Our pipe group needs a small four-wheeled inspection robot for its own experiments. It drives through emptied pipes and ducts, films the wall and sends the video to a laptop over a 50 m Ethernet cable that it drags behind it. With the partner labs we'd build about 20 a year. The smallest pipe is 400 mm bore: dry, level, dusty, some silt, and dark, so it brings its own light. Towing the full cable it should still do 0.3 m/s. I want to see the wall square-on all the way round, and place a crack to the nearest half-hour on the clock face and within 2 m over the 50 m.

It has to run 3 hours at an average of 25 W and weigh no more than 3.5 kg, because one person lowers it in. People will yank it back by the cable, so take 100 N there. It will also run its camera into stones: take 320 N, straight back, on a front corner of the camera's housing. Our software runs on a Raspberry Pi 5 (85 x 56 mm, holes on 58 x 49) and our 25 mm square USB camera board with M12 lens (holes 21 mm square), so use those. Students change boards and sensors between trials, so the electronics must be open within minutes, with a screwdriver and without unplugging anything.

Keep parts and materials under 600 euros a robot. We have an ordinary university workshop: lathe, mills, welding, saws, sheet-metal tools, a laser, a wood router and several kinds of printer. Outside firms do castings, moulding, circuit boards, plating and powder coating for us.

The designer's answer:

**What the pipe and the cable ask**

I plan on 2.5 kg, so about 6.1 N a wheel, and on 0.4 kg of steel over the front axle, which makes it 8.1 N on each front wheel. A slim 4 mm Ethernet cable with aramid yarn weighs 17 g/m. Fifty metres drag 0.85 kg x 9.81 x 0.5 = 4.2 N, and that sets the drive. The structure is set by two knocks: 100 N on the cable and 320 N on a camera corner. Energy is 25 W x 3 h = 75 Wh. Lead-acid at about 35 Wh/kg would weigh 2.1 kg and take the robot past 3.5 kg. Six 21700 lithium cells give 11.1 V x 9 Ah = 100 Wh for 0.45 kg.

**Two driven wheels, set wide**

Stock 100 x 40 mm robot wheels stand outside a 170 mm deck, on a 240 mm track. The robot is 281 mm wide over the hubs. In a 400 mm pipe it rests on the tyres' outer shoulders, 140 mm from the middle, where the wall slopes at asin(140/200) = 44 degrees. The tyres' upper corners are then about 147 mm from the pipe's axis, so there is room to steer.

Driving all four wheels would add two 180 g gearmotors. The front pair is enough on a dry floor. With half of 2.5 kg on it, friction of 0.6 and the cable leaving 48 mm up on a 194 mm wheelbase, it would pull 0.6 x 12.3 / (1 + 0.6 x 48/194) = 6.4 N, but too little in silt. So a steel bar of 160 x 40 x 8 mm, 0.4 kg, is screwed on the deck over the front axle. With it the pair pulls 0.6 x 16.2 / 1.15 = 8.5 N. It steers by speed difference, and the tyres scrub.

A front wheel slips at 0.6 x 8.1 N x 0.05 m = 0.24 N m on the flat, and at about 0.34 N m on the sloping wall. I estimate 0.45 N m continuous for a 37 mm gearmotor at 35:1. At 160 rpm it covers 0.84 m/s.

**An axle 11 mm below the deck**

The deck's underside is 61 mm up and the axle 50 mm. A 37 mm gearbox fits only with its offset shaft at the top, and even then it reaches 0.5 mm above the underside. So the motor bracket, 2 mm steel, sits in a recess 4 mm deep. That settles the deck: 12 mm plywood leaves 8 mm over the recess, and an M3 T-nut takes 6.4 mm of it. A 9 mm deck would leave 5 mm.

The rear wheels idle on 6 mm stainless stub axles, each in two bronze bushes in an acetal block. Distance is counted at the rear left wheel, since a driven wheel slips under the cable's pull. A 20-slot disc gives 314/20 = 15.7 mm a slot. A printed housing keeps silt and stray light from disc and fork.

**A camera that turns and takes knocks**

Several fixed cameras would cover the wall, but each needs its own board and lead. A slip ring allows endless turning, which nobody needs. One camera makes one full turn about the driving direction, from -155 to 205 degrees, on a 9 g servo that reads its absolute angle.

The servo can't carry the knock. 320 N at 20 mm from the axis is 6.4 N m, and on its 4.8 mm spline that would be about 590 MPa. So the head has its own shaft, the horn, in 6061-T6 aluminium. Its 7.95 mm journal sees 6400/49.3 = 130 MPa against 240 at yield; a 6 mm one would see 300. It runs in a nylon bearing plate, piloted in the bumper, and two screws beside it lead the knock into the deck.

The servo's arm floats in the slot of a drive dog, with 0.2 mm at each side. At a radius of 7 mm that is 1.6 degrees each way. A head of some 40 g, even 10 mm off balance, needs 0.004 N m; I estimate 0.05 for the servo.

**Holding the cable by friction**

An RJ45 plug won't take 100 N. Under the tail the cable makes one and a half turns round a 24 mm post. At a friction of 0.2 this leaves 100/e^(0.2 x 9.42) = 15 N for a small clamp. The tail then runs slack to the panel socket. The cable leaves on the robot's middle plane, so a straight pull doesn't turn it. A guard plate stops slack turns from dropping off.

**A hood without wires**

Front and rear panels are glued into the deck and carry the headlight, air sensor, switch, fuse and sockets. The hood, two sides and a top, slides down over them and is held by four bolts from below. A moulded shell would look neater, but a tool of, say, 3,000 euros over 20 robots is 150 each, a quarter of the budget.

**Made singly, without tooling**

- Plywood: deck, cover sides and top are routed, since they have pockets, grooves or rounded edges. The end panels are only outlines, so they are laser-cut.
- Sheet: the brackets are laser-cut, bent and zinc plated. The ABS top sheet, which covers the T-nuts, is laser-cut under strong extraction, as are the lamp's aluminium base and acrylic pads. The battery strap is cut and bent.
- Turned and milled: bushes, stub axles and horn are turned, and the last two then milled. The bearing blocks are milled on end, so one reamed bore lines up both bushes.
- Printed PETG: bumper, camera case and lid, drive dog, tether parts, battery tray, cable bar and lamp holders. The bumper's lying pilot bore needs support, and is reamed round.
- Printed nylon powder: bearing plate and encoder housing, whose boss or ears would need support in filament, and the encoder disc, coloured with carbon black to stop infrared light.
- Beech cleats are sawn, and so is the front steel, from 40 x 8 flat bar that is then drilled and zinc plated; the lamp and distribution boards come from a board house, the second with its accelerometer soldered on.

Wheels, brass couplings, gearmotors, servo, computer, camera, driver, converters and sensors are bought.

**Wires and power**

A 7.5 A fuse and the main switch come before a distribution board with keyed sockets. An L298N module drives the motors, with a 0.9 A resettable fuse on each motor. Under the front steel a slipping tyre draws up to 0.65 x 16.2/12.3 = 0.86 A, which a 0.65 A fuse wouldn't hold. The headlight has three emitters, each behind 15 ohm: (5 - 3)/15 = 0.13 A. The leads of the motors, the servo and the front pair of blue lamps under the deck pass a bar there and rise through bushed holes. The camera's lead hangs in a free loop 215 mm long and is clipped to the battery strap.

**Order of assembly and service**

T-nuts go in first, and the top sheet is glued over them. Then come front steel, brackets, bumper with servo, motors, rear blocks and encoder; after that the boards, battery and end panels. The camera's lead is threaded out through the front panel before its case is closed. Hood, cable anchor and wheels go on last. For service, four bolts free the hood, and a motor drops out downward once its wheel, four screws and leads are off.

**Check against the brief**

- 400 mm bore: met, 281 mm wide and 169 mm high, with the tyres' upper corners 147 mm from the pipe's axis, against 200.
- 50 m of cable: to be tested, also in real silt. A clean, dry, straight floor gives 8.5 N against 4.2 plus rolling drag. If silt lowers the friction to 0.4, the front steel still leaves 0.4 x (12.3 + 3.9) / 1.1 = 5.9 N, against 4.2 and the rear wheels' drag of 0.05 x 12.3 = 0.6 N, 4.8 N in all. Without the steel it would be 4.5 N, too little. Bends shorten the reach.
- 0.3 m/s: to be tested, like the pull that it depends on. At 9 V the driver loses about 2 V, which leaves 93 rpm or 0.49 m/s unloaded; I expect close to 0.4 towing if the tyres grip.
- Wall square-on all round: missed at the sides. The lens turns through 360 degrees, but 92 mm below the pipe's axis, and it sits 4 mm to one side of its own, so it looks up to asin(96/200) = 29 degrees off square. Looking up, it may also catch its own lead. An upright on the front steel, which can then be lighter by as much, must lift the camera's axis by 92 mm, and further in wider pipes, with the lead out of view. A knock on the case's upper corner then bends its foot with 320 x (0.07 + 0.02) = 29 N m, and with more in wider pipes, which has to be worked out.
- Light: missed at the bottom. The deck's front edge shades the wall below the lens from the headlight. A lamp must sit beside the lens and turn with it, in place of the headlight, which would be in the lifted servo's way. Its place in the case and its feed have to be worked out, and its brightness all round and its heat in the printed case are to be tested.
- Half-hour on the clock (15 degrees): to be tested. Backlash takes about 3, and software must correct for any height by which the lifted camera still misses the pipe's axis. The robot's own roll would go unseen into every reading, so an accelerometer on the distribution board measures it, zeroed on a level floor and read while the robot stands.
- 2 m in 50 m: to be tested. Rolling on the tyre's shoulder instead of its crown makes 3 percent, 1.5 m, and slip comes on top; calibrating in the pipe helps.
- 3 h at 25 W: met for energy, 75 of 100 Wh. The heat under the hood, vented only through the rear panel, is to be measured over such a run.
- 3.5 kg: to be weighed. I estimate 2.9 to 3.4 kg, of which the front steel is 0.4.
- 100 N on the cable: to be tested, since it rests on the friction round the post.
- 320 N on the camera: the horn's journal holds by calculation; its flange and the printed case, bearing plate and bumper are to be tested.
- Computer and camera board: met, each on its own hole pattern, 58 x 49 and 21 x 21 mm.
- Video over 50 m: to be tested on the full cable. Two pairs carry 100 Mbit/s over 100 m of standard cable, but a slim one loses more.
- Dust and silt: not shown. The rear vents need a filter, and the bearings and gearboxes a trial in real silt.
- Quick access: met for the boards under the hood, four bolts and no plugs; camera and encoder have covers of their own.
- 600 euros: not costed; the parts list must be priced before release. Two motors, stock wheels, plywood and prints without tooling serve it.

Weak spots still open: there are no seals or brakes, though a level pipe needs no brakes. The camera's loop only just clears a flat floor and must not be laid longer, or it reaches the right front tyre; the rerouted lead must end that. A wedged motor, even on a full battery, may draw too little to trip its fuse until the motor is warm, and on a low one until it is past 60 C. A current sensor for each motor must let the software switch it off.

Not yet in the model that follows, and all needed before its release:

- camera upright and rerouted lead
- lamp at the lens instead of the headlight
- current sensor for each motor
- filter over the rear vents

design.py (build123d, millimetres) builds the pieces and their assembly, and ends with product, the parts list, where each made piece names the folder of its shop programs. Its other words: bodies: what moves as one, the first standing still; joins: how the copies of a body hold; joints: a tree, each at 0 in the pose drawn; rolls: how it runs on the floor; cables: drawn only; order: each copy with the way it comes from, and how far; show: about six seconds of the product at work; along: threaded on before the wire is fixed; yearly: how many are made in a year; spec: the ratings, loads, sizes and flows of such a product; drives: what moves each axis; tools: tool points with their payload. Part 1 of 3:

FILE: design.py
"""A tethered four-wheeled pipeline inspection robot. It drives toward -y; +x is its left side."""
import math
from functools import cache

from build123d import *


# ---- Wheels and axles
TYRE_D, TYRE_W, TYRE_SHOULDER_D = 100, 40, 97
LUGS, LUG_H, LUG_W, LUG_SWEEP, LUG_GAP, LUG_STAGGER, LUG_DRAFT = 20, 2.2, 6.4, 11, 5, 6, 10
RIM_D, RIM_LIP, RIM_PROUD, SEAT_D, BARREL_D, TREAD_TURN = 84, 2, 0.7, 81.6, 77.6, 7.5
TREAD_T, SIDEWALL_T, BEAD_W = 2.2, 2.5, 2  # the tyre is a hollow shell
WEB_T, WEB_BLEND, RIBS, RIB_T, RIB_TIP, RIB_FLARE = 2, 2.5, 8, 2.8, 0.6, 6
RIB_LINE = ((39.5, 12), (29, 10.5), (7, 2.5))  # radius, and height over the middle of the web
NAVE_D, NAVE_FACE, HEX_FLOOR, HEX_DEPTH, HEX_AF = 18, 4, 2.5, 7, 12  # 12 mm hexagon drive of stock robot wheels
COUPLING_D, COUPLING_L, COUPLING_THREAD, COUPLING_SCREWS = 11.8, 30, 12, (4.5, 10.5)
SHAFT_D, SHAFT_FLAT, SHAFT_IN = 6, 2.5, 14.5  # 6 mm D-shaft of the 37 mm gearmotors
TRACK, FRONT_Y, WHEELBASE = 240, 33, 194
AXLE_Z, REAR_Y = TYRE_D / 2, FRONT_Y + WHEELBASE

# ---- Deck
DECK_W, DECK_T, DECK_Z = 170, 12, 61
DECK_L = 308
SHEET_T, SHEET_INSET = 1, 0.8
DECK_TOP = DECK_Z + DECK_T
FLOOR_Z = DECK_TOP + SHEET_T
WIRE_HOLE_D, WIRE_HOLE_X, WIRE_HOLE_Y = 16, 32, 146.5
BAR_Y, BAR_SPAN, BAR_W, BAR_T, BAR_CHANNEL = 90, 58, 8, 4, 1.8  # holds the leads up under the deck
WOOD_PILOT, WOOD_PILOT_DEPTH = 2, 9.5  # for ST2.9 screws from below
M2_CLEAR, M25_CLEAR, M3_CLEAR, M4_CLEAR, M4_WASHER_T, M2_HEAD = 2.4, 2.9, 3.4, 4.5, 0.8, 1.6
T_NUTS, T_NUT_PLAY, T_NUT_SINK = {3: (4.2, 5, 12, 1), 4: (5.5, 7, 15, 1.2)}, 0.5, 1.4  # by thread: barrel and its length, flange and its thickness
BOARD_T, INSERT_D, INSERT_L = 1.6, 4, 4
STEEL_W, STEEL_L, STEEL_T, STEEL_Y, STEEL_HOLES, STEEL_PILOT_DEPTH = 160, 40, 8, 26, [(24, -16), (24, 16)], 7.5  # 0.4 kg over the front axle; its screws miss the brackets' recesses

# ---- Front drives
MOUNT_X = 82  # outer face of brackets and bearing blocks
BRACKET_T, BRACKET_W, BRACKET_FOOT, BRACKET_H, BRACKET_R = 2, 40, 32, 27, 2
RECESS, RECESS_X, RECESS_W, POCKET_R = 4, (29, MOUNT_X + 0.8), BRACKET_W + 1.6, 2.1
BRACKET_CORNER, BOSS_SLOT = 3, 12.8
BRACKET_BOLTS = [(x, y) for x in (55, 70) for y in (-16, 16)]
GEARBOX_D, GEARBOX_L, GEARBOX_PCD, SHAFT_OFFSET, GEARBOX_BOSS_D, GEARBOX_BOSS_L = 37, 24, 31, 7, 12, 6
CAN_D, CAN_L, MOTOR_TAB, MOTOR_FUSE_L, MOTOR_FUSE_D, MOTOR_FUSE_T = 34, 30, 11, 16, 7.9, 3
MOTOR_X, MOTOR_Z = MOUNT_X - BRACKET_T, AXLE_Z - SHAFT_OFFSET
TAB_X, TAB_Y = MOTOR_X - GEARBOX_L - CAN_L - MOTOR_FUSE_T, FRONT_Y + 0.25
GEARBOX_HOLES = [(GEARBOX_PCD / 2 * math.cos(math.radians(a)), GEARBOX_PCD / 2 * math.sin(math.radians(a))) for a in range(0, 360, 60)]
MOTOR_SCREWS = GEARBOX_HOLES[:4]

# ---- Rear idlers and encoder
BLOCK_L, BLOCK_W, BLOCK_H, BLOCK_FOOT_W, BLOCK_FOOT_T, BLOCK_R = 26, 22, 20, 47, 4, 2
BLOCK_ROOT_R = 3.2  # left by a 6 mm cutter
BLOCK_DROP = DECK_Z - AXLE_Z
BLOCK_BOLTS = [(x, y) for x in (MOUNT_X - BLOCK_L + 5, MOUNT_X - 6) for y in (-18, 18)]
OIL_HOLE_D, OIL_HOLE_AT = 2, 5
OIL_GROOVE_DEPTH, OIL_PORT_D = 0.4, 1.5
BUSH_D, BUSH_L, BUSH_FLANGE_D, BUSH_FLANGE_T, BUSH_TIGHT = 9, 8, 12, 1.5, 0.08
AXLE_D, COLLAR_D, END_PLAY, CLIP_D, CLIP_T, DISC_SEAT, DISC_X = 5.95, 10, 0.2, 5, 0.7, 9, 44
BLOCK_CHAMFER, BUSH_CHAMFER, AXLE_CHAMFER, CLIP_GROOVE = 0.4, 0.3, 0.4, 0.75
COLLAR_X = (MOUNT_X + BUSH_FLANGE_T + END_PLAY, TRACK / 2 - HEX_FLOOR - COUPLING_L)
AXLE_END, WHEEL_FLAT_X = COLLAR_X[1] + SHAFT_IN, COLLAR_X[1] + 1
CLIP_X = MOUNT_X - BLOCK_L - BUSH_FLANGE_T - END_PLAY
DISC_D, DISC_T, DISC_SLOTS, DISC_POCKET = 26, 2, 20, (8, 24, 3.5)
BOSS_D, BOSS_FLAT, SET_SCREW_AT = 16, 7.5, 5.5
FORK_X, FORK_POST, FORK_HOLES = DISC_X + DISC_T / 2, 30, [(-4, -18), (4, -18)]
FORK_SOCKET, FORK_WIRE_D, FORK_WIRE_AT = (-25, 7), 12, (FORK_X, 198.5)  # place and height of its socket, and the deck's hole above it
HOUSING_X, HOUSING_Y, HOUSING_H, HOUSING_WALL, HOUSING_R = (31, MOUNT_X - BLOCK_L - 0.2), (189.5, 247), 36.5, 2, 3  # round disc and fork
HOUSING_SKID, HOUSING_SLOT, HOUSING_EAR_W, HOUSING_EAR_T, HOUSING_EAR_AT = 8, BUSH_FLANGE_D + 1, 10, 4, 6
HOUSING_SCREWS = [(FORK_X, HOUSING_Y[0] - HOUSING_EAR_AT), (FORK_X, HOUSING_Y[1] + HOUSING_EAR_AT)]

# ---- Bumper and camera scan
BUMPER_H, BUMPER_T, BUMPER_Y, GROOVE_PITCH, GROOVE_W, GROOVE_DEPTH = 18, 3.6, -1, 25.4, 2.4, 0.8
BUMPER_BOLTS, BUMPER_LUG_H = [(x, 7.5) for x in (-60, -33, 33, 60)], 7
SEAT_X, SEAT_BOLTS, SEAT_BOLT_ROOM = (-19, 23.5), [(-14, 15), (14, 15)], 6.2  # the block that carries plate and servo
PLATE_W, PLATE_T, PLATE_SCREWS, PLATE_BOSS_D, PLATE_BOSS_L = 32, 2.5, 21, 12, 2.5
SCAN_Z, SCAN_POSE = 52.5, 7
SERVO_Y, SERVO_L, SERVO_W, SERVO_H, SERVO_OFFSET = 23, 22.5, 12, 22.5, 5.5  # SG90 size
SERVO_DOME, SERVO_TAB, SERVO_TAB_T, SERVO_HOLES, SPLINE_D, SPLINE_L, SPLINE_TEETH = 4, 4, 2.5, 28, 4.8, 3.2, 20
DOME_D, IDLER_DOME = 11.4, (6, 5.4)
OUTPUT_GEAR = (9, 2.5)  # keeps the servo's shaft in its case; its teeth are left out
ARM_HUB_D, ARM_HUB_L, ARM_FLOOR, ARM_W, ARM_T = 7, 3.5, 1, 5, 1.5  # the servo's own arm
SPIGOT_D, SPIGOT_L, SPIGOT_ROOT_R, PILOT_PLAY, THRUST_GAP = 12.9, 8, 0.8, 0.1, 0.1
HORN_D, HORN_PLAY, HORN_COLLAR_D, HORN_ROOT_R, HORN_CHAMFER = 8, 0.05, 10, 0.4, 0.5
FLANGE_D, FLANGE_T, FLANGE_Z, FLANGE_HUB_D, FLANGE_BLEND_R, HORN_SCREWS, SINK_D = 34, 4, (-8, 2), 11, 5.5, 25, 6.8
DOG_D, DOG_FLAT, DOG_SLOT_DEPTH, DOG_PLAY, DOG_FLOAT, DOG_ROOM, DOG_SCREW_Y, DOG_HOLE = 15, 5.6, 3, 0.4, 1, 16.6, 9.5, 2.1
SPIGOT_END, DOME_Y = BUMPER_Y + SPIGOT_L, SERVO_Y - SERVO_DOME
ARM_Y = DOME_Y - SPLINE_L - ARM_FLOOR
DOG_Y = (SPIGOT_END + 2 * THRUST_GAP, ARM_Y - DOG_FLOAT + DOG_SLOT_DEPTH)
COLLAR_Y, HORN_END = BUMPER_Y - PLATE_T - PLATE_BOSS_L - THRUST_GAP, ARM_Y - M2_HEAD - DOG_FLOAT
CASE_W, CASE_L, CASE_H, CASE_R, CASE_WALL, CASE_Y, LID_T = 50, 34, 15, 5, 2, -13, 2
CASE_Z, LID_CHAMFER = -(CASE_H + LID_T) / 2, 1.6
BACK_WALL, BACK_PAD_W, BACK_PAD_T, BACK_PAD_TOP, NUT_SLOT_W, NUT_SLOT_Y = 4.2, 36, 2, 4, 5.8, (-3.4, -0.7)  # where the case takes the horn's flange
FLANGE_Y = CASE_Y + BACK_PAD_T
FLANGE_HOLES = [(s * HORN_SCREWS / 2, sum(FLANGE_Z) / 2) for s in (-1, 1)]
LID_SCREWS = [(x, y - CASE_L / 2) for x in (-20, 20) for y in (-10.5, 10.5)]
LENS_X, LENS_D, LENS_PROUD, PORT_X, PORT_D = -4, 14, 3.2, 12, 6
CAMERA_SIZE, CAMERA_HOLES, CAMERA_Z, CAMERA_T = 25, 21, -1.9, 1
CAMERA_CABLE_D, FERRULE_D, FERRULE_AT, FERRULE_LEAN = 3, 5, (18.8, -CASE_L / 2, 2), 42
FERRULE_L, FERRULE_HEX, FERRULE_COLLAR, FERRULE_PLAY, SADDLE_W, SADDLE_BACK, TONGUE_W = 9, 7, 1.5, 0.1, 17, 2, 10
LEAD_PLUG = (6, 6.8, 2.4)  # four poles at 1.25 pitch: it passes the grommet
LID_PILOT, TAP22_PILOT, TAP29_PILOT = 1.7, 1.8, 2.4

# ---- Cover
COVER_W, COVER_L, COVER_H, COVER_Y, PANEL_T, PROUD, COVER_R = 144, 256, 95, 50, 5, 3, 8
GROOVE, GLUE_GAP, SLIDE_GAP = 2.5, 0.1, 0.25
LEAD_IN, LIP_LEAD_IN, LEAD_IN_L = 2, 0.7, 10  # of the end panels' corners and the grooves' mouths
TENON_W, TENON_L, MORTISE_DEPTH = 48, 9, 8.3  # the end panels stand in the deck
INNER_X = COVER_W / 2 - PANEL_T
PANEL_W, PANEL_H, TOP_L = 2 * (INNER_X + GROOVE), COVER_H - PROUD - PANEL_T, COVER_L - 2 * PROUD
FACE_Y, BACK_Y = COVER_Y + PROUD, COVER_Y + COVER_L - PROUD
MORTISES = [(0, FACE_Y + PANEL_T / 2), (0, BACK_Y - PANEL_T / 2)]
CLEAT_W, CLEAT_L, CLEAT_H, CLEAT_GAP = 20, 24, 15, 2.5
CLEATS = [(s * (INNER_X - CLEAT_W / 2), y) for y in (FACE_Y + PANEL_T + CLEAT_L / 2 + CLEAT_GAP, BACK_Y - PANEL_T - CLEAT_L / 2 - CLEAT_GAP) for s in (-1, 1)]
GROMMET_AT, GROMMET_D, GROMMET_BORE = (2, 126), 12, 9.5
SWITCH_AT, FUSE_AT, JACK_AT, SWITCH_D, BUSHING_D, JACK_D = (-30, 143), (-2, 143), (-30, 116), 20, 12, 8
NETWORK_AT, NETWORK_FACE, NETWORK_L = (28, 143), 4, 32  # panel socket for the tether
VENT_W, VENT_L = 4, 24
VENTS = [(x, 94) for x in range(-40, 41, 10)] + [(s * x, 140) for x in (50, 60) for s in (-1, 1)]

# ---- Headlight and blue lamps
LAMP_X, LAMP_Z, LAMP_L, LAMP_H = 5, 147, 73, 23
EMITTER, EMITTER_T, EMITTER_PITCH, LAMP_FIX, TERMINAL_X, TERMINAL_Z = 14, 1.2, 21, 33, -32.5, 6.8
BASE_X, BASE_H, BASE_T, SPARE_X = (-43, 36), 24, 4, -40  # from the middle of the lamp board
PAD_W, PAD_H, PAD_T, PAD_DROP, PADS_X = 13, 26, 4, 3.5, (-22, 15)
BASE_WINDOW = (-EMITTER_PITCH / 2, 10, 16)  # room for the series resistors
BASE_Y = FACE_Y - PAD_T
LAMP_Y = BASE_Y - BASE_T
AIR_AT, AIR_SIZE = (47, 147), (12, 15.5, 5.5)  # DHT11
AIR_SCREW_AT, AIR_EAR_D, AIR_EAR_T = (52, 134.5), 5, 1.2
AIR_HEADER = (3, 5)  # width and height of the header at its upper outer corner
GLOW_W, GLOW_H, GLOW_T, GLOW_FOOT, GLOW_DROP, GLOW_SCREW_AT = 7.5, 17, 4, 16.5, 8, 12
GLOWS = [(s * x, y) for x, y in ((85, 7.5), (83, 159)) for s in (-1, 1)]

# ---- Under the cover
PACK_Y, PACK_L, PACK_W, PACK_H, CELL_D = 93.5, 75, 65, 44, 21.2  # six 21700 cells
TRAY_T, TRAY_H, TRAY_PLAY, WING_T = 2, 9, 0.5, 5
STRAP_T, STRAP_W, STRAP_SPAN, STRAP_FOOT, STRAP_R, STRAP_BOLT_X, FOAM_T, FOAM_SQUEEZE = 1.5, 14, 81, 17, 1.5, 52, 5, 1.7
STRAP_CORNER, STRAP_HOLE = 2, 4
STRAP_H, STRAP_Z, PACK_Z = TRAY_T + PACK_H + FOAM_T - FOAM_SQUEEZE - WING_T, FLOOR_Z + WING_T, FLOOR_Z + TRAY_T
STANDOFF = 12
BOARD_Z = FLOOR_Z + STANDOFF
DRIVER_AT, DRIVER_HOLES = (3, 154.5), [(x, y) for x in (-18.5, 18.5) for y in (-18.5, 18.5)]  # L298N module
BUCK_AT, BUCK_HOLES = (53.5, 136), [(-8.5, -24), (8.5, 24)]
SERVO_BUCK_AT, SERVO_BUCK_HOLES = (-54, 136), [(-7.5, -15), (7.5, 15)]
BARO_AT, BARO_HOLES = (-28, 282), [(-5, 3), (5, 3)]
PI_AT, PI_HOLES = (12, 222), [(x, y) for x in (-24.5, 24.5) for y in (-39, 19)]  # Raspberry Pi, 58 x 49
COOLER_PINS = [(-18.5, -39), (18.5, 19)]
POWER_AT, POWER_SIZE, POWER_HOLES = (-42, 219), (46, 80), [(x, y) for x in (-19, 19) for y in (-36, 36)]
ACCELEROMETER_AT = (2, 20)  # from the middle of the distribution board
# Sockets of the distribution board: middle, series, poles. Two of one series and pole count have the same supply on the same pins, so a swap harms nothing
SOCKETS = {"battery": (-10.5, -34.2, "VH", 2), "driver": (0, -34.2, "VH", 2), "converter": (10.5, -34.2, "VH", 2), "servo converter": (-16, -23, "Micro-Fit", 4),
           "lamp": (2, -22, "XH", 2), "logic": (-11, -13, "XH", 6), "servo": (-15, -4, "XH", 3), "air": (-3, -4, "PH", 3),
           "glow 1": (-17.5, 13, "PH", 2), "glow 2": (-10, 13, "PH", 2), "glow 3": (-17.5, 25, "PH", 2), "glow 4": (-10, 25, "PH", 2),
           "encoder": (2, 8.5, "XH", 4), "pressure": (-7.5, 34.5, "XH", 4), "computer": (16, 4, "IDC", 16), "charge": (7, 34.5, "VH", 3)}
LEAD_CLIP_AT, CLIP_DROP = (10, PACK_Y, STRAP_Z + STRAP_H + STRAP_T), 4.5
RJ45_AT, RJ45_SIZE = (17.8, BOARD_T + 6.8), (11.7, 8, 14)  # on the computer; width, height and depth of an RJ45 socket

# ---- Tether anchor under the tail. The tether leaves its post on the robot's middle plane
TETHER_D, TETHER_TURNS, TETHER_PITCH, TAIL_DROP = 4, 1.5, 4.2, 7
POST_Y, POST_D, POST_L, POST_BASE_T = 264, 24, 16, 3
WRAP_R, CHANNEL_W = (POST_D + TETHER_D) / 2, TETHER_D + 0.6
CAGE_R, GUARD_T, GUARD_EDGE_R, FAIRLEAD_R, FAIRLEAD_L, FAIRLEAD_BOLT = 21, 4, 3, 12, 8, (-2, 23)
CLAMP_X, CLAMP_Y, CLAMP_L, CLAMP_H, CLAMP_BOLT_X, CAP_ROOM = (9, 32), 25, 14, 14, 21, 1  # from the post's axis
CLAMP_GAP, CLAMP_SQUEEZE, CLAMP_RIB, HEEL_W, HEEL_DROP = 1, 0.3, 0.2, 4, 4.5

UP, DOWN, LEFT, RIGHT, REAR, AHEAD = (0, 0, 1), (0, 0, -1), (1, 0, 0), (-1, 0, 0), (0, 1, 0), (0, -1, 0)
ON_BASE = (Align.CENTER, Align.CENTER, Align.MIN)


def shifted(at, points):
    return [(at[0] + x, at[1] + y) for x, y in points]


def both_sides(points, y):
    return [(s * px, y + py) for s in (-1, 1) for px, py in points]


M3_POSTS = [*shifted(DRIVER_AT, DRIVER_HOLES), *shifted(BUCK_AT, BUCK_HOLES), *shifted(SERVO_BUCK_AT, SERVO_BUCK_HOLES), *shifted(POWER_AT, POWER_HOLES), *shifted(BARO_AT, BARO_HOLES)]
PI_POSTS = shifted(PI_AT, PI_HOLES)
FORK_POSTS = shifted((FORK_X, REAR_Y), FORK_HOLES)
STRAP_BOLTS = both_sides([(STRAP_BOLT_X, 0)], PACK_Y)
GUARD_HOLES = [(0, 0), FAIRLEAD_BOLT]
TETHER_BOLTS = shifted((WRAP_R, POST_Y), [(CLAMP_BOLT_X, CLAMP_Y), *GUARD_HOLES])
WIRE_HOLES = both_sides([(WIRE_HOLE_X, 0)], WIRE_HOLE_Y)
GLOW_SCREWS = [(x - math.copysign(GLOW_SCREW_AT, x), y) for x, y in GLOWS]
BAR_SCREWS = both_sides([(BAR_SPAN / 2, 0)], BAR_Y)
STEEL_SCREWS = both_sides(STEEL_HOLES, STEEL_Y)
BLOCK_SCREWS, SHORT_BOLTS = both_sides(BLOCK_BOLTS, REAR_Y), both_sides(BRACKET_BOLTS, FRONT_Y)
SUNK_NUTS, WOOD_SCREWS = {3: SHORT_BOLTS, 4: TETHER_BOLTS}, BLOCK_SCREWS + BUMPER_BOLTS + SEAT_BOLTS + GLOW_SCREWS + BAR_SCREWS + HOUSING_SCREWS
FLOOR_HOLES = {M25_CLEAR: PI_POSTS, M3_CLEAR: M3_POSTS + STRAP_BOLTS + FORK_POSTS, M4_CLEAR: CLEATS, FORK_WIRE_D: [FORK_WIRE_AT], WIRE_HOLE_D: WIRE_HOLES}
FERRULE_WAY = (math.sin(math.radians(FERRULE_LEAN)), 0, math.cos(math.radians(FERRULE_LEAN)))
FERRULE = Plane(FERRULE_AT, x_dir=REAR, z_dir=FERRULE_WAY)  # its y points from the case's saddle to the lid


def block(x, y, z, mode=Mode.ADD):
    """A box between the given limits, in the part that is being built."""
    with Locations((x[0], y[0], z[0])):
        Box(x[1] - x[0], y[1] - y[0], z[1] - z[0], align=(Align.MIN,) * 3, mode=mode)


def rod(d, length, at=(0, 0, 0), way=UP, mode=Mode.ADD):
    """A cylinder from a point along a direction, in the part that is being built."""
    with Locations(Plane(at, z_dir=way)):
        Cylinder(d / 2, length, align=ON_BASE, mode=mode)


def bore(d, length, at=(0, 0, 0), way=UP):
    rod(d, length, at, way, Mode.SUBTRACT)


def section(*points):
    """A closed outline of radius and height, to be revolved about z."""
    with BuildSketch(Plane.XZ) as sketch:
        with BuildLine():
            Polyline(*points, close=True)
        make_face()
    return sketch.sketch


def d_shape(d, flat, z):
    with BuildSketch(Plane.XY.offset(z)) as sketch:
        Circle(d / 2)
        with Locations((flat, 0)):
            Rectangle(d, d, align=(Align.MIN, Align.CENTER), mode=Mode.SUBTRACT)
    return sketch.sketch


def spline_shape(d, y):
    """The 20-tooth output spline of SG90 servos."""
    with BuildSketch(Plane.XZ.offset(-y)) as sketch:
        Polygon(*[Vector(d / 2 - 0.25 * (k % 2), 0).rotate(Axis.Z, k * 180 / SPLINE_TEETH) for k in range(2 * SPLINE_TEETH)], align=None)
    return sketch.sketch


# ======== Chassis

def make_deck():
    with BuildPart() as deck:
        with BuildSketch():
            Rectangle(DECK_W, DECK_L, align=(Align.CENTER, Align.MIN))
            for d, places in FLOOR_HOLES.items():
                with Locations(*places):
                    Circle(d / 2, mode=Mode.SUBTRACT)
        extrude(amount=DECK_T)
        for size, places in SUNK_NUTS.items():  # T-nuts lie under the top sheet, and take bolts from below
            barrel, _, flange, _ = T_NUTS[size]
            with Locations(*[(x, y, DECK_T) for x, y in places]):
                CounterBoreHole(barrel / 2, (flange + T_NUT_PLAY) / 2, T_NUT_SINK)
        with BuildSketch(Plane.XY.offset(DECK_T)):  # mortises for the end panels
            with Locations(*MORTISES):
                SlotCenterToCenter(TENON_W, PANEL_T + 2 * GLUE_GAP)
        extrude(amount=-MORTISE_DEPTH, mode=Mode.SUBTRACT)
        with BuildSketch():  # recesses for the motor brackets
            with Locations(*both_sides([(sum(RECESS_X) / 2, 0)], FRONT_Y)):
                RectangleRounded(RECESS_X[1] - RECESS_X[0], RECESS_W, POCKET_R)
        extrude(amount=RECESS, mode=Mode.SUBTRACT)
        with BuildSketch():  # room for the encoder disc
            with Locations((FORK_X, REAR_Y)):
                RectangleRounded(*DISC_POCKET[:2], POCKET_R)
        extrude(amount=DISC_POCKET[2], mode=Mode.SUBTRACT)
        with Locations(*WOOD_SCREWS):
            Hole(WOOD_PILOT / 2, WOOD_PILOT_DEPTH)
        for x, y in STEEL_SCREWS:  # from above
            bore(WOOD_PILOT, STEEL_PILOT_DEPTH, (x, y, DECK_T), DOWN)
    return deck.part


def make_top_sheet():
    with BuildPart() as sheet:
        with BuildSketch():
            with Locations((0, DECK_L / 2)):
                RectangleRounded(DECK_W - 2 * SHEET_INSET, DECK_L - 2 * SHEET_INSET, 2)
            for d, places in FLOOR_HOLES.items():
                with Locations(*places):
                    Circle(d / 2, mode=Mode.SUBTRACT)
            with Locations(*MORTISES):
                Rectangle(TENON_W + 2 * SLIDE_GAP, PANEL_T + 2 * SLIDE_GAP, mode=Mode.SUBTRACT)
            with Locations(*STEEL_SCREWS):
                Circle(M3_CLEAR / 2, mode=Mode.SUBTRACT)
        extrude(amount=SHEET_T)
    return sheet.part


def make_front_steel():
    """Presses the driven wheels down. Its underside is z = 0."""
    with BuildPart() as steel:
        Box(STEEL_W, STEEL_L, STEEL_T, align=ON_BASE)
        chamfer(steel.edges().group_by(Axis.Z)[-1], 1)
        with Locations(*both_sides(STEEL_HOLES, 0)):
            Hole(M3_CLEAR / 2)
    return steel.part


def make_cable_bar():
    """The deck's underside is z = 0."""
    with BuildPart() as bar:
        with BuildSketch():
            SlotCenterToCenter(BAR_SPAN, BAR_W)
            with Locations((-BAR_SPAN / 2, 0), (BAR_SPAN / 2, 0)):
                Circle(M3_CLEAR / 2, mode=Mode.SUBTRACT)
        extrude(amount=-BAR_T)
        with Locations((0, 0, -BAR_CHANNEL)):
            Box(BAR_SPAN - BAR_W, 2 * BAR_W, BAR_CHANNEL, align=ON_BASE, mode=Mode.SUBTRACT)
    return bar.part


def make_motor_bracket():
    """The heel of the angle lies on the y axis."""
    with BuildPart() as bracket:
        with BuildSketch(Plane.XZ) as angle:
            Polygon((0, 0), (-BRACKET_FOOT, 0), (-BRACKET_FOOT, -BRACKET_T), (-BRACKET_T, -BRACKET_T), (-BRACKET_T, -BRACKET_H), (0, -BRACKET_H), align=None)
            fillet(angle.vertices().sort_by_distance((0, 0))[0], BRACKET_R + BRACKET_T)
            fillet(angle.vertices().sort_by_distance((-BRACKET_T, -BRACKET_T))[0], BRACKET_R)
        extrude(amount=BRACKET_W / 2, both=True)
        fillet(bracket.edges().filter_by(Axis.X).group_by(Axis.Z)[0] + bracket.edges().filter_by(Axis.Z).group_by(Axis.X)[0], BRACKET_CORNER)
        with Locations(*[(x - MOUNT_X, y) for x, y in BRACKET_BOLTS]):
            Hole(M3_CLEAR / 2, BRACKET_T)
        with BuildSketch(Plane.YZ):  # face of a 37 mm gearbox: four of its six M3 on PCD 31
            with Locations((0, AXLE_Z - DECK_Z - RECESS)):
                Circle(BOSS_SLOT / 2)
                Rectangle(BOSS_SLOT, BRACKET_H, align=(Align.CENTER, Align.MAX))
            with Locations(*shifted((0, MOTOR_Z - DECK_Z - RECESS), MOTOR_SCREWS)):
                Circle(M3_CLEAR / 2)
        extrude(amount=-BRACKET_T, mode=Mode.SUBTRACT)
    return bracket.part


def make_bearing_block():
    """The bore is the z axis, the outer face is z = 0, and the foot faces +y."""
    with BuildPart() as part:
        with BuildSketch() as tee:
            with Locations((0, BLOCK_DROP)):
                Rectangle(BLOCK_W, BLOCK_H, align=(Align.CENTER, Align.MAX))
                Rectangle(BLOCK_FOOT_W, BLOCK_FOOT_T, align=(Align.CENTER, Align.MAX))
            fillet([v for v in tee.vertices().group_by(Axis.Y)[1] if abs(v.X) < BLOCK_W / 2 + 1], BLOCK_ROOT_R)
            fillet(tee.vertices().group_by(Axis.Y)[0], BLOCK_R)
        extrude(amount=-BLOCK_L)
        Hole(BUSH_D / 2)
        chamfer(part.edges().filter_by(GeomType.CIRCLE).filter_by(lambda e: abs(e.radius - BUSH_D / 2) < 0.01), BLOCK_CHAMFER)
        for x, y in BLOCK_BOLTS:
            bore(M3_CLEAR, BLOCK_FOOT_T, (y, BLOCK_DROP, x - MOUNT_X), AHEAD)
        bore(OIL_HOLE_D, BLOCK_W, (-BLOCK_W / 2, 0, -OIL_HOLE_AT), LEFT)
    return part.part


def make_bush():
    """Knurled outside. A groove and a port lead oil from the block's hole to the journal."""
    r, outer, c = SHAFT_D / 2, (BUSH_D + BUSH_TIGHT) / 2, BUSH_CHAMFER
    with BuildPart() as bush:
        revolve(section((r + c, BUSH_FLANGE_T), (BUSH_FLANGE_D / 2, BUSH_FLANGE_T), (BUSH_FLANGE_D / 2, 0), (outer, 0), (outer, 2 * c - BUSH_L), (outer - c, -BUSH_L),
                        (r + c, -BUSH_L), (r, c - BUSH_L), (r, BUSH_FLANGE_T - c)), Axis.Z)
        with BuildSketch(Plane.XY.offset(-OIL_HOLE_AT)):
            Circle(BUSH_D)
            Circle(outer - OIL_GROOVE_DEPTH, mode=Mode.SUBTRACT)
        extrude(amount=OIL_HOLE_D / 2, both=True, mode=Mode.SUBTRACT)
        bore(OIL_PORT_D, BUSH_D, (0, 0, -OIL_HOLE_AT), LEFT)
    return bush.part


def make_stub_axle():
    """z is the distance from the robot's middle plane."""
    r, c, groove = AXLE_D / 2, AXLE_CHAMFER, CLIP_X - CLIP_GROOVE
    with BuildPart() as axle:
        revolve(section((0, DISC_X), (r - c, DISC_X), (r, DISC_X + c), (r, groove), (CLIP_D / 2, groove), (CLIP_D / 2, CLIP_X), (r, CLIP_X),  # groove for DIN 6799 5
                        (r, COLLAR_X[0]), (COLLAR_D / 2, COLLAR_X[0]), (COLLAR_D / 2, COLLAR_X[1]), (r, COLLAR_X[1]), (r, AXLE_END - c), (r - c, AXLE_END), (0, AXLE_END)), Axis.Z)
        block((SHAFT_FLAT, r), (-r, r), (DISC_X, DISC_X + DISC_SEAT), Mode.SUBTRACT)
        block((SHAFT_FLAT, r), (-r, r), (WHEEL_FLAT_X, AXLE_END), Mode.SUBTRACT)
    return axle.part


def make_encoder_disc():
    with BuildPart() as disc:
        with BuildSketch():
            Circle(DISC_D / 2)
            with PolarLocations(DISC_D / 2 - 2.7, DISC_SLOTS):
                Rectangle(3, 1.5, mode=Mode.SUBTRACT)
        extrude(amount=DISC_T)
        extrude(d_shape(BOSS_D, BOSS_FLAT, 0), amount=DISC_SEAT)
        extrude(d_shape(SHAFT_D + 0.15, SHAFT_FLAT + 0.1, 0), amount=DISC_SEAT, mode=Mode.SUBTRACT)
        chamfer(disc.faces().sort_by(Axis.Z)[-1].inner_wires()[0].edges(), 0.3)
        bore(INSERT_D, INSERT_L, (BOSS_FLAT, 0, SET_SCREW_AT), RIGHT)  # for a heat-set insert, and an M3 set screw that bears on the axle's flat
        bore(3.2, BOSS_FLAT, (BOSS_FLAT, 0, SET_SCREW_AT), RIGHT)
    return disc.part


def make_encoder_housing():
    """Shuts in disc and fork. The deck, whose underside is z = 0, closes its top, and the bearing block covers the axle's slot."""
    width, length, wall = HOUSING_X[1] - HOUSING_X[0], HOUSING_Y[1] - HOUSING_Y[0], HOUSING_WALL
    with BuildPart() as housing:
        for inset, mode in ((0, Mode.ADD), (wall, Mode.SUBTRACT)):
            with BuildSketch(Plane.YZ.offset(HOUSING_X[0] + inset)) as side:  # both ends slope, as a skid
                with Locations((sum(HOUSING_Y) / 2, 0)):
                    Rectangle(length - 2 * inset, HOUSING_H - inset, align=(Align.CENTER, Align.MAX))
                chamfer(side.vertices().group_by(Axis.Y)[0], HOUSING_SKID - inset / 2)
            extrude(amount=width - 2 * inset, mode=mode)
        fillet(housing.edges().filter_by(Axis.Z).group_by(Axis.X)[0], HOUSING_R)
        with BuildSketch():  # ears
            for (x, y), turn in zip(HOUSING_SCREWS, (0, 180)):
                with Locations(Location((x, y), turn)):
                    Circle(HOUSING_EAR_W / 2)
                    Rectangle(HOUSING_EAR_W, HOUSING_EAR_AT + wall / 2, align=(Align.CENTER, Align.MIN))
                    Circle(M3_CLEAR / 2, mode=Mode.SUBTRACT)
        extrude(amount=-HOUSING_EAR_T)
        with BuildSketch(Plane.YZ.offset(HOUSING_X[1])), Locations((REAR_Y, 0)):
            SlotCenterToCenter(2 * BLOCK_DROP, HOUSING_SLOT, rotation=90)
        extrude(amount=-wall, mode=Mode.SUBTRACT)
    return housing.part


# ======== Wheel: a stock robot wheel, on a stock coupling

def rib(side, tip):
    """One rib along +x on the given side of the web, tip wide where it meets the barrel."""
    (outer, high), (knee, _), (inner, _) = RIB_LINE
    plan = [(inner, RIB_T / 2), (knee, RIB_T / 2), (outer, tip / 2)]
    with BuildPart() as part:
        with BuildSketch():
            Polygon(*[(r, -w) for r, w in plan], *reversed(plan), align=None)
        extrude(amount=side * high)
        extrude(section(*[(r, side * z) for r, z in RIB_LINE], (inner, 0), (outer, 0)), amount=RIB_FLARE, both=True, mode=Mode.INTERSECT)
    return part.part


def make_hub():
    """The middle of the web is z = 0; +z is the outer side."""
    half, rim, seat, barrel = TYRE_W / 2, RIM_D / 2, SEAT_D / 2, BARREL_D / 2
    face, mouth = half + RIM_PROUD, -HEX_FLOOR - HEX_DEPTH
    edge = [(barrel, half - 2), (barrel + 0.4, half - 1.6), (barrel + 0.4, face), (rim - 0.3, face), (rim, face - 0.3), (rim, half - RIM_LIP), (seat, half - RIM_LIP)]
    with BuildPart() as hub:
        revolve(section((0, WEB_T / 2), (barrel, WEB_T / 2), *edge, *[(r, -z) for r, z in reversed(edge)], (barrel, -WEB_T / 2), (0, -WEB_T / 2)), Axis.Z)
        fillet(hub.edges().filter_by(GeomType.CIRCLE).filter_by_position(Axis.Z, -WEB_T, WEB_T), WEB_BLEND)
        with PolarLocations(0, RIBS):  # the outer ribs run to a point, the inner ones flare
            add([rib(1, RIB_TIP), rib(-1, RIB_FLARE)])
        rod(NAVE_D, NAVE_FACE - mouth, (0, 0, mouth))
        with BuildSketch(Plane.XY.offset(mouth)):
            RegularPolygon(HEX_AF / 2 + 0.03, 6, major_radius=False)
        extrude(amount=HEX_DEPTH, mode=Mode.SUBTRACT)
        chamfer(hub.faces().filter_by(Axis.Z).sort_by_distance((0, NAVE_D / 2 - 1, mouth))[0].inner_wires()[0].edges(), 0.4)
        Hole(M4_CLEAR / 2)
    return hub.part


def make_coupling():
    """From the 6 mm D-shaft to the wheel's 12 mm hexagon. Its inner end is z = 0."""
    with BuildPart() as coupling:
        rod(COUPLING_D, COUPLING_L - 1)
        with BuildSketch(Plane.XY.offset(COUPLING_L)):
            RegularPolygon(HEX_AF / 2, 6, major_radius=False)
        extrude(amount=-HEX_DEPTH - 1)
        bore(SHAFT_D + 0.03, SHAFT_IN + 1)
        chamfer(coupling.faces().sort_by(Axis.Z)[0].edges(), 0.4)
        bore(4, COUPLING_THREAD, (0, 0, COUPLING_L), DOWN)
        for z in COUPLING_SCREWS:
            bore(4, COUPLING_D / 2, (0, 0, z), LEFT)
    return coupling.part


def crown(drop, inside, half=TYRE_W / 2):
    """The tyre's section from a bore out to its crowned tread, lowered by drop."""
    top, shoulder = TYRE_D / 2 - drop, TYRE_SHOULDER_D / 2 - drop
    with BuildSketch(Plane.XZ) as sketch:
        with BuildLine():
            ThreePointArc((shoulder, -half), (top, 0), (shoulder, half))
            Polyline((shoulder, half), *inside, *[(r, -z) for r, z in reversed(inside)], (shoulder, -half))
        make_face()
    return sketch.sketch


def lug(side):
    """One slanted lug about +x, from the middle of the tread out past the shoulder on that side."""
    root, top, lean = RIM_D / 2 + 1, TYRE_D / 2 + 1, math.tan(math.radians(LUG_DRAFT))
    with BuildPart() as part:
        for x in (root, top):
            grow = (TYRE_D / 2 - 1 - x) * lean
            w, near, far = LUG_W / 2 + grow, LUG_GAP / 2 - grow, TYRE_W / 2 + 1
            corners = [(-LUG_SWEEP / 2 - w + 1, near), (-LUG_SWEEP / 2 + w, near), (LUG_SWEEP / 2 + w + 1, far), (LUG_SWEEP / 2 - w, far), (-LUG_SWEEP / 2 - w + 0.6, near + 2.5)]
            with BuildSketch(Plane.YZ.offset(x)):
                Polygon(*[(u, side * v) for u, v in corners][::side], align=None)
        loft(ruled=True)
    return part.part


@cache
def make_tyre():
    half, rim, seat = TYRE_W / 2, RIM_D / 2, SEAT_D / 2
    inside = [(rim, half), (rim, half - RIM_LIP), (seat, half - RIM_LIP)]
    with BuildPart() as tyre:
        revolve(crown(LUG_H, inside), Axis.Z)
        for side, start in ((1, 0), (-1, -LUG_STAGGER)):
            with PolarLocations(0, LUGS, start):
                add(lug(side))
        revolve(crown(0, inside), Axis.Z, mode=Mode.INTERSECT)
        bead = half - RIM_LIP - BEAD_W
        hollow = [(rim + 1.5, half - SIDEWALL_T), (rim, bead), (seat - 1, bead)]
        revolve(crown(LUG_H + TREAD_T, hollow, half - SIDEWALL_T), Axis.Z, mode=Mode.SUBTRACT)
    return tyre.part


# ======== Bumper and camera head. Their origin lies on the scan axis.

def make_bumper():
    top, back = DECK_Z - SCAN_Z, BUMPER_Y + BUMPER_T
    with BuildPart() as bumper:
        block((-DECK_W / 2, DECK_W / 2), (BUMPER_Y, back), (top - BUMPER_H, top))
        grooves = [s * k * GROOVE_PITCH for s in (-1, 1) for k in (1, 2, 3)]
        with BuildSketch(Plane.XY.offset(top)):
            with Locations(*[(x, BUMPER_Y) for x in grooves]):
                Polygon((-GROOVE_W / 2, 0), (GROOVE_W / 2, 0), (0, GROOVE_DEPTH), align=None)
        extrude(amount=-BUMPER_H, mode=Mode.SUBTRACT)
        for x, y in BUMPER_BOLTS:  # lugs, screwed to the deck from below
            block((x - 7.5, x + 7.5), (back, y + 5), (top - BUMPER_LUG_H, top))
            bore(M3_CLEAR, BUMPER_LUG_H, (x, y, top), DOWN)
        block(SEAT_X, (back, SERVO_Y - 0.4), (top - BUMPER_H, top))
        for x, y in SEAT_BOLTS:  # they take a knock on the head straight into the deck
            with Locations(Plane((x, y, top - BUMPER_H), z_dir=DOWN)):
                CounterBoreHole(M3_CLEAR / 2, SEAT_BOLT_ROOM / 2, BUMPER_H - BUMPER_LUG_H)
        block((-DOG_ROOM / 2, DOG_ROOM / 2), (SPIGOT_END - 0.3, SERVO_Y), (top - BUMPER_H, top), Mode.SUBTRACT)  # room for the drive dog
        block((0, IDLER_DOME[0] + IDLER_DOME[1] / 2 + 0.5), (DOME_Y - 0.5, SERVO_Y), (top - BUMPER_H, top), Mode.SUBTRACT)
        for s in (-1, 1):  # posts for the tabs of an SG90 servo
            x = SERVO_OFFSET + s * SERVO_HOLES / 2
            block(sorted((SERVO_OFFSET + s * (SERVO_L / 2 + 0.2), x + s * 4)), (DOG_Y[1] + DOG_FLOAT, SERVO_Y + SERVO_TAB), (-SERVO_W / 2, top))
            bore(TAP22_PILOT, 7.8, (x, SERVO_Y + SERVO_TAB, 0), AHEAD)
            bore(TAP29_PILOT, 7.6, (s * PLATE_SCREWS / 2, BUMPER_Y, 0), REAR)
        bore(SPIGOT_D + PILOT_PLAY, SPIGOT_L, (0, BUMPER_Y, 0), REAR)  # pilots the plate
        chamfer(bumper.edges().filter_by(GeomType.CIRCLE).filter_by(lambda e: e.radius > HORN_D / 2).sort_by(Axis.Y)[0], SPIGOT_ROOT_R)
    return bumper.part


def make_bearing_plate():
    """Its back is y = 0."""
    with BuildPart() as plate:
        with BuildSketch(Plane.XZ):
            with Locations((0, DECK_Z - SCAN_Z - BUMPER_H / 2 + 0.5)):
                RectangleRounded(PLATE_W, BUMPER_H + 1, 1)
        extrude(amount=PLATE_T)
        rod(PLATE_BOSS_D, PLATE_T + PLATE_BOSS_L, way=AHEAD)
        fillet(plate.edges().sort_by(Axis.Y)[0], 0.8)
        rod(SPIGOT_D, SPIGOT_L, way=REAR)
        chamfer(plate.edges().sort_by(Axis.Y)[-1], 0.3)
        fillet(plate.edges().filter_by(GeomType.CIRCLE).filter_by_position(Axis.Y, -0.1, 0.1).sort_by(SortBy.RADIUS)[-1], SPIGOT_ROOT_R)
        bore(HORN_D, SPIGOT_L + PLATE_T + PLATE_BOSS_L, (0, SPIGOT_L, 0), AHEAD)  # reamed
        chamfer(plate.edges().filter_by(GeomType.CIRCLE).group_by(Axis.Y)[0].sort_by(SortBy.RADIUS)[0], HORN_ROOT_R)
        for s in (-1, 1):
            bore(M3_CLEAR, PLATE_T, (s * PLATE_SCREWS / 2, 0, 0), AHEAD)
    return plate.part


def flange_outline():
    """Two wings, which lie low behind the case, blend into a round hub."""
    with BuildSketch() as outline:
        with Locations((0, sum(FLANGE_Z) / 2)):
            Rectangle(FLANGE_D + 2, FLANGE_Z[1] - FLANGE_Z[0])
        Circle(FLANGE_HUB_D / 2)
        fillet(outline.vertices().filter_by(lambda v: abs(v.X) < FLANGE_HUB_D and abs(v.Y - FLANGE_Z[1]) < 0.01), FLANGE_BLEND_R)
    return outline.sketch


def make_horn():
    """The head's shaft and its flange, in one piece. It runs in the plate between its collar and the dog, so every knock lands on the plate."""
    r, collar, rim, rear = (HORN_D - HORN_PLAY) / 2, HORN_COLLAR_D / 2, FLANGE_D / 2, FLANGE_Y + FLANGE_T
    with BuildPart() as horn:
        with BuildSketch() as profile:
            Polygon((0, FLANGE_Y), (rim, FLANGE_Y), (rim, rear), (collar, rear), (collar, COLLAR_Y), (r, COLLAR_Y), (r, HORN_END - HORN_CHAMFER), (r - HORN_CHAMFER, HORN_END),
                    (0, HORN_END), align=None)
            fillet([profile.vertices().sort_by_distance(root)[0] for root in ((r, COLLAR_Y), (collar, rear))], HORN_ROOT_R)
        revolve(axis=Axis.Y)
        extrude(Plane.XZ.offset(-HORN_END) * flange_outline(), amount=HORN_END - FLANGE_Y, mode=Mode.INTERSECT)
        with Locations(*[Plane((x, rear, z), z_dir=REAR) for x, z in FLANGE_HOLES]):
            CounterSinkHole(M3_CLEAR / 2, SINK_D / 2, counter_sink_angle=90)
        bore(2, HORN_D, (0, DOG_SCREW_Y, -HORN_D / 2))  # M2, for the dog's cross screw
    return horn.part


def make_drive_dog():
    """Screwed across the horn's end. The servo's arm floats in its slot, so the servo gives torque and is no bearing."""
    with BuildPart() as dog:
        with BuildSketch(Plane.XZ.offset(-DOG_Y[0])):
            Circle(DOG_D / 2)
            with Locations((0, -DOG_FLAT)):
                Rectangle(DOG_D, DOG_D, align=(Align.CENTER, Align.MAX), mode=Mode.SUBTRACT)
            Circle(HORN_D / 2, mode=Mode.SUBTRACT)
        extrude(amount=DOG_Y[0] - DOG_Y[1])
        chamfer(dog.faces().sort_by(Axis.Y)[0].inner_wires()[0].edges(), 0.3)
        half = (ARM_W + DOG_PLAY) / 2
        with BuildSketch(Plane.YZ):  # the slot, with a flared mouth
            flank = [(DOG_Y[1] - DOG_SLOT_DEPTH, half), (DOG_Y[1] - 0.4, half), (DOG_Y[1], half + 0.4)]
            Polygon(*[(y, -z) for y, z in flank], *reversed(flank), align=None)
        extrude(amount=DOG_D, mode=Mode.SUBTRACT)
        bore(DOG_HOLE, DOG_D, (0, DOG_SCREW_Y, -DOG_D / 2))
    return dog.part


CAMERA_POSTS = [(LENS_X + sx * CAMERA_HOLES / 2, sy * CAMERA_HOLES / 2 - CASE_L / 2) for sx in (-1, 1) for sy in (-1, 1)]


def beside_ferrule(along, across=0):
    """x and z of a point in the ferrule's middle plane."""
    point = FERRULE.from_local_coords((0, across, along))
    return point.X, point.Z

def make_camera_case():
    """Its back wall is y = 0."""
    top, floor = CASE_Z + CASE_H, CASE_Z + CASE_WALL
    with BuildPart() as case:
        with BuildSketch(Plane.XY.offset(CASE_Z)) as outline:
            with Locations((0, -CASE_L / 2)):
                RectangleRounded(CASE_W, CASE_L, CASE_R)
        extrude(amount=CASE_H)
        chamfer(case.edges().group_by(Axis.Z)[0], 0.5)
        with BuildSketch(*[Plane.XY.offset(CASE_Z + k * CASE_H / 4) for k in (1, 2, 3)]):  # three fine lines round the wall
            with Locations((0, -CASE_L / 2)):
                RectangleRounded(CASE_W + 2, CASE_L + 2, CASE_R + 1)
                RectangleRounded(CASE_W - 0.5, CASE_L - 0.5, CASE_R - 0.25, mode=Mode.SUBTRACT)
        extrude(amount=0.2, both=True, mode=Mode.SUBTRACT)
        with BuildSketch(Plane.XY.offset(floor)):
            with Locations((0, -BACK_WALL)):
                Rectangle(CASE_W - 2 * CASE_WALL, CASE_L - CASE_WALL - BACK_WALL, align=(Align.CENTER, Align.MAX))
            with Locations(*[(x + math.copysign(1, x), y + math.copysign(2, y + CASE_L / 2)) for x, y in LID_SCREWS]):
                RectangleRounded(7.2, 9.2, 2, mode=Mode.SUBTRACT)
        extrude(amount=CASE_H, mode=Mode.SUBTRACT)
        for x, y in CAMERA_POSTS:  # for a 25 mm camera board
            rod(4.8, CAMERA_Z - floor, (x, y, floor))
            bore(TAP22_PILOT, 6, (x, y, CAMERA_Z), DOWN)
        with Locations(*[(x, y, top) for x, y in LID_SCREWS]):
            Hole(LID_PILOT / 2, 10)
        block((-BACK_PAD_W / 2, BACK_PAD_W / 2), (-1, BACK_PAD_T), (CASE_Z, BACK_PAD_TOP))  # the horn's flange bears on this pad
        for x, z in FLANGE_HOLES:  # M3 nuts slide in from below
            bore(M3_CLEAR, BACK_PAD_T + BACK_WALL, (x, BACK_PAD_T, z), AHEAD)
            with BuildSketch(Plane.XZ.offset(-NUT_SLOT_Y[1])), Locations((x, z)):
                RegularPolygon(NUT_SLOT_W / 2, 6, major_radius=False, rotation=30)
                Rectangle(NUT_SLOT_W, CASE_H, align=(Align.CENTER, Align.MAX))
            extrude(amount=NUT_SLOT_Y[1] - NUT_SLOT_Y[0], mode=Mode.SUBTRACT)
        foot, wall = beside_ferrule(-SADDLE_BACK), CASE_W / 2 - CASE_WALL / 2
        rim = beside_ferrule((top - FERRULE_AT[2]) / FERRULE_WAY[2])
        with BuildSketch(Plane.XZ.offset(CASE_L / 2)):  # saddle for the lower half of the ferrule
            Polygon((foot[0], floor), (wall, floor), (wall, top), rim, foot, align=None)
        extrude(amount=SADDLE_W / 2, both=True)
        bore(CAMERA_CABLE_D + 0.3, 3 * SADDLE_BACK, FERRULE_AT, -FERRULE.z_dir)
        bore(FERRULE_D + 2 * FERRULE_PLAY, 2 * FERRULE_L, FERRULE_AT, FERRULE_WAY)
        with BuildSketch(FERRULE.offset(-FERRULE_PLAY)):  # its collar takes the lead's pull and twist in this pocket
            RegularPolygon(FERRULE_HEX / 2 + FERRULE_PLAY, 6, major_radius=False, rotation=30)
        extrude(amount=FERRULE_COLLAR + 2 * FERRULE_PLAY, mode=Mode.SUBTRACT)
    return case.part


def make_camera_lid():
    with BuildPart() as lid:
        with BuildSketch(Plane.XY.offset(CASE_Z + CASE_H)):
            with Locations((0, -CASE_L / 2)):
                RectangleRounded(CASE_W - 0.8, CASE_L - 0.8, CASE_R - 0.4)
            with Locations((LENS_X, -CASE_L / 2)):
                Circle(LENS_D / 2 + 0.35, mode=Mode.SUBTRACT)
            with Locations((PORT_X, -CASE_L / 2)):
                Circle(PORT_D / 2, mode=Mode.SUBTRACT)
        extrude(amount=LID_T)
        chamfer(lid.faces().sort_by(Axis.Z)[-1].outer_wire().edges(), LID_CHAMFER)
        with Locations(*[(x, y, -CASE_Z) for x, y in LID_SCREWS]):
            CounterSinkHole(1.1, 2.1, counter_sink_angle=90)
        start, under = FERRULE_COLLAR + 2 * FERRULE_PLAY, CASE_Z + CASE_H
        x, z = beside_ferrule(start, FERRULE_PLAY)
        slope = math.tan(math.radians(FERRULE_LEAN))
        with BuildSketch(Plane.XZ.offset(CASE_L / 2)):  # a tongue shuts the ferrule in its saddle
            Polygon((x, z), (x + (under - z) * slope, under), (x - (under - z) / slope, under), align=None)
        extrude(amount=TONGUE_W / 2, both=True)
        with BuildSketch(FERRULE):
            Circle(FERRULE_D / 2 + FERRULE_PLAY)
            Rectangle(FERRULE_D + 2 * FERRULE_PLAY, FERRULE_D, align=(Align.CENTER, Align.MAX))
        extrude(amount=2 * FERRULE_L, mode=Mode.SUBTRACT)
    return lid.part


# ======== Cover. The end panels stand in the deck and carry all its wiring; the hood, of sides and top, slides down over their edges.
# The panels lie flat, with x across or along the robot and y up.

def make_cover_side():
    """The grooved inner face is z = PANEL_T."""
    with BuildPart() as side:
        with BuildSketch() as outline:
            Rectangle(COVER_L, COVER_H, align=(Align.CENTER, Align.MIN))
            fillet(outline.vertices().group_by(Axis.Y)[-1], COVER_R)
        extrude(amount=PANEL_T)
        outer, inner = TOP_L / 2 + SLIDE_GAP, TOP_L / 2 - PANEL_T - SLIDE_GAP
        with BuildSketch(Plane.XY.offset(PANEL_T)) as groove:  # the top is glued in it, and the end panels slide in it
            Rectangle(2 * outer, COVER_H - PROUD + GLUE_GAP, align=(Align.CENTER, Align.MIN))
            fillet(groove.vertices().group_by(Axis.Y)[-1], COVER_R - PROUD + GLUE_GAP)
            Rectangle(2 * inner, PANEL_H - GLUE_GAP, align=(Align.CENTER, Align.MIN), mode=Mode.SUBTRACT)
            mouth = Polygon((inner - LEAD_IN, 0), (outer + LIP_LEAD_IN, 0), (outer, LEAD_IN_L), (inner, LEAD_IN_L), align=None)
            mirror(mouth, Plane.YZ)
        extrude(amount=-GROOVE, mode=Mode.SUBTRACT)
    return side.part


def make_cover_top():
    radius = COVER_R - PROUD
    with BuildPart() as top:
        with BuildSketch(Plane.YZ):
            SlotOverall(TOP_L, 2 * radius)
            Rectangle(TOP_L, PANEL_T, align=(Align.CENTER, Align.MIN), mode=Mode.INTERSECT)
        extrude(amount=PANEL_W / 2, both=True)
    return top.part


def on_panel(at):
    return at[0], at[1] - FLOOR_Z


def end_panel():
    """The outline of an end panel: its upper corners lead the hood on, and its tenon is glued in the deck."""
    with BuildSketch() as outline:
        Rectangle(PANEL_W - 2 * SLIDE_GAP, PANEL_H - SLIDE_GAP, align=(Align.CENTER, Align.MIN))
        chamfer(outline.vertices().group_by(Axis.Y)[-1], LEAD_IN)
        Rectangle(TENON_W, TENON_L, align=(Align.CENTER, Align.MAX))
        chamfer(outline.vertices().group_by(Axis.Y)[0], 1)
    return outline.sketch


def make_cover_front():
    with BuildPart() as panel:
        with BuildSketch():
            add(end_panel())
            with Locations(on_panel(AIR_SCREW_AT)):
                Circle(M2_CLEAR / 2, mode=Mode.SUBTRACT)
            with Locations(on_panel(GROMMET_AT)):
                Circle(GROMMET_D / 2, mode=Mode.SUBTRACT)
            with Locations(*[on_panel((LAMP_X + x, LAMP_Z)) for x in PADS_X]):
                Circle(1.8, mode=Mode.SUBTRACT)
        extrude(amount=PANEL_T)
    return panel.part


def make_cover_rear():
    with BuildPart() as panel:
        with BuildSketch():
            add(end_panel())
            for at, d in ((SWITCH_AT, SWITCH_D), (NETWORK_AT, SWITCH_D), (FUSE_AT, BUSHING_D), (JACK_AT, JACK_D)):
                with Locations(on_panel(at)):
                    Circle(d / 2 + 0.1, mode=Mode.SUBTRACT)
            with Locations(*map(on_panel, VENTS)):
                SlotOverall(VENT_L, VENT_W, rotation=90, mode=Mode.SUBTRACT)
        extrude(amount=PANEL_T)
    return panel.part


def make_cleat():
    with BuildPart() as cleat:
        Box(CLEAT_W, CLEAT_L, CLEAT_H, align=ON_BASE)
        Hole(T_NUTS[4][0] / 2)
    return cleat.part


# ======== Lamps

LAMP_TERMINALS = [(TERMINAL_X, TERMINAL_Z), (TERMINAL_X, -TERMINAL_Z)]
LAMP_SCREWS = [(-LAMP_FIX, 0), (LAMP_FIX, 0)]
LAMP_SPARES = [(SPARE_X, k * TERMINAL_Z) for k in (-1, 0, 1)]
EMITTERS = [(k * EMITTER_PITCH, 0) for k in (-1, 0, 1)]
PAD_SCREWS = [(x, 0) for x in PADS_X]
SPARE_D, NUT_ROOM_D, LUG_AXIS, SLEEVE_L = 2.8, 7.8, 1.6, 8


def make_lamp_board():
    with BuildPart() as board:
        with BuildSketch():
            Rectangle(LAMP_L, LAMP_H)
            with Locations(*LAMP_TERMINALS):
                Circle(1.6, mode=Mode.SUBTRACT)
            with Locations(*LAMP_SCREWS):
                Circle(1.1, mode=Mode.SUBTRACT)
        extrude(amount=BOARD_T)
    return board.part


def make_lamp_base():
    """Spreads the emitters' heat."""
    with BuildPart() as base:
        with BuildSketch():
            with Locations((sum(BASE_X) / 2, 0)):
                RectangleRounded(BASE_X[1] - BASE_X[0], BASE_H, 0.5)
            with Locations((BASE_WINDOW[0], 0)):
                RectangleRounded(*BASE_WINDOW[1:], 1.5, mode=Mode.SUBTRACT)
        extrude(amount=BASE_T)
        with Locations(*LAMP_SPARES):
            Hole(SPARE_D / 2)
        for d, places in ((NUT_ROOM_D, LAMP_TERMINALS), (2, LAMP_SCREWS), (3, PAD_SCREWS)):  # room for the terminal nuts, M2, M3
            with Locations(*places):
                Hole(d / 2)
    return base.part


def make_lamp_pad():
    with BuildPart() as pad:
        with BuildSketch():
            with Locations((0, -PAD_DROP)):
                Rectangle(PAD_W, PAD_H)
            Circle(1.8, mode=Mode.SUBTRACT)
        extrude(amount=PAD_T)
    return pad.part


def make_glow_holder():
    """Its outer face is x = 0, and the deck's underside is z = 0."""
    with BuildPart() as holder:
        with BuildSketch(Plane.XZ):
            Polygon((0, 0), (-GLOW_FOOT, 0), (-GLOW_FOOT, -GLOW_T), (-GLOW_T, -GLOW_T), (-GLOW_T, -GLOW_H), (0, -GLOW_H), align=None)
        extrude(amount=GLOW_W / 2, both=True)
        bore(M3_CLEAR, GLOW_T, (-GLOW_SCREW_AT, 0, 0), DOWN)
        bore(5.2, GLOW_T, (0, 0, -GLOW_DROP), RIGHT)  # for a 5 mm LED
    return holder.part


# ======== Under the cover

def make_battery_tray():
    inside = (PACK_L + 2 * TRAY_PLAY, PACK_W + 2 * TRAY_PLAY)
    with BuildPart() as tray:
        with BuildSketch():
            RectangleRounded(inside[0] + 2 * TRAY_T, inside[1] + 2 * TRAY_T, TRAY_T + 0.5)
        extrude(amount=TRAY_H)
        with BuildSketch():  # wings under the strap's feet
            RectangleRounded(STRAP_SPAN + 2 * STRAP_FOOT, STRAP_W, STRAP_CORNER)
            with Locations((-STRAP_BOLT_X, 0), (STRAP_BOLT_X, 0)):
                Circle(M3_CLEAR / 2, mode=Mode.SUBTRACT)
        extrude(amount=WING_T)
        with BuildSketch(Plane.XY.offset(TRAY_T)):
            RectangleRounded(*inside, 0.5)
        extrude(amount=TRAY_H, mode=Mode.SUBTRACT)
        chamfer(tray.faces().sort_by(Axis.Z)[-1].inner_wires()[0].edges(), 0.8)
    return tray.part


def make_battery_strap():
    x, t = STRAP_SPAN / 2, STRAP_T
    half = [(x + STRAP_FOOT, 0), (x + STRAP_FOOT, t), (x + t, t), (x + t, STRAP_H + t), (-x - t, STRAP_H + t), (-x - t, t), (-x - STRAP_FOOT, t), (-x - STRAP_FOOT, 0), (-x, 0), (-x, STRAP_H), (x, STRAP_H), (x, 0)]
    with BuildPart() as strap:
        with BuildSketch(Plane.XZ) as hat:
            Polygon(*half, align=None)
            for corner, radius in (((x, 0), STRAP_R + t), ((x + t, t), STRAP_R), ((x + t, STRAP_H + t), STRAP_R + t), ((x, STRAP_H), STRAP_R)):
                fillet([hat.vertices().sort_by_distance((s * corner[0], corner[1]))[0] for s in (-1, 1)], radius)
        extrude(amount=STRAP_W / 2, both=True)
        fillet(strap.edges().filter_by(Axis.Z).filter_by(lambda e: abs(e.center().X) > x + STRAP_FOOT - 1), STRAP_CORNER)
        with Locations((-STRAP_BOLT_X, 0), (STRAP_BOLT_X, 0)):
            Hole(STRAP_HOLE / 2)
    return strap.part


def make_battery_pad():
    with BuildPart() as pad:
        with BuildSketch():
            RectangleRounded(PACK_L - 15, STRAP_W, 1)
        extrude(amount=FOAM_T)
    return pad.part


def make_distribution_board():
    with BuildPart() as board:
        with BuildSketch():
            RectangleRounded(*POWER_SIZE, 2)
            with Locations(*POWER_HOLES):
                Circle(1.6, mode=Mode.SUBTRACT)
        extrude(amount=BOARD_T)
    return board.part


def tail_groove():
    """Cuts the groove for the tether's tail in the part that is being built: two ribs bite the jacket, and both mouths flare."""
    grip = (TETHER_D - CLAMP_SQUEEZE) / 2
    half = [(grip, 1.5), (grip - CLAMP_RIB, 2.1), (grip - CLAMP_RIB, 2.9), (grip, 3.5), (grip, CLAMP_L / 2 - 2), (grip + 0.7, CLAMP_L / 2), (0, CLAMP_L / 2)]
    with BuildSketch(Plane((WRAP_R, CLAMP_Y, -TAIL_DROP))) as groove:
        Polygon(*[(r, -y) for r, y in reversed(half)], *half, align=None)
    revolve(groove.sketch, Axis((WRAP_R, 0, -TAIL_DROP), REAR), mode=Mode.SUBTRACT)


CLAMP_ENDS = (CLAMP_Y - CLAMP_L / 2, CLAMP_Y + CLAMP_L / 2)
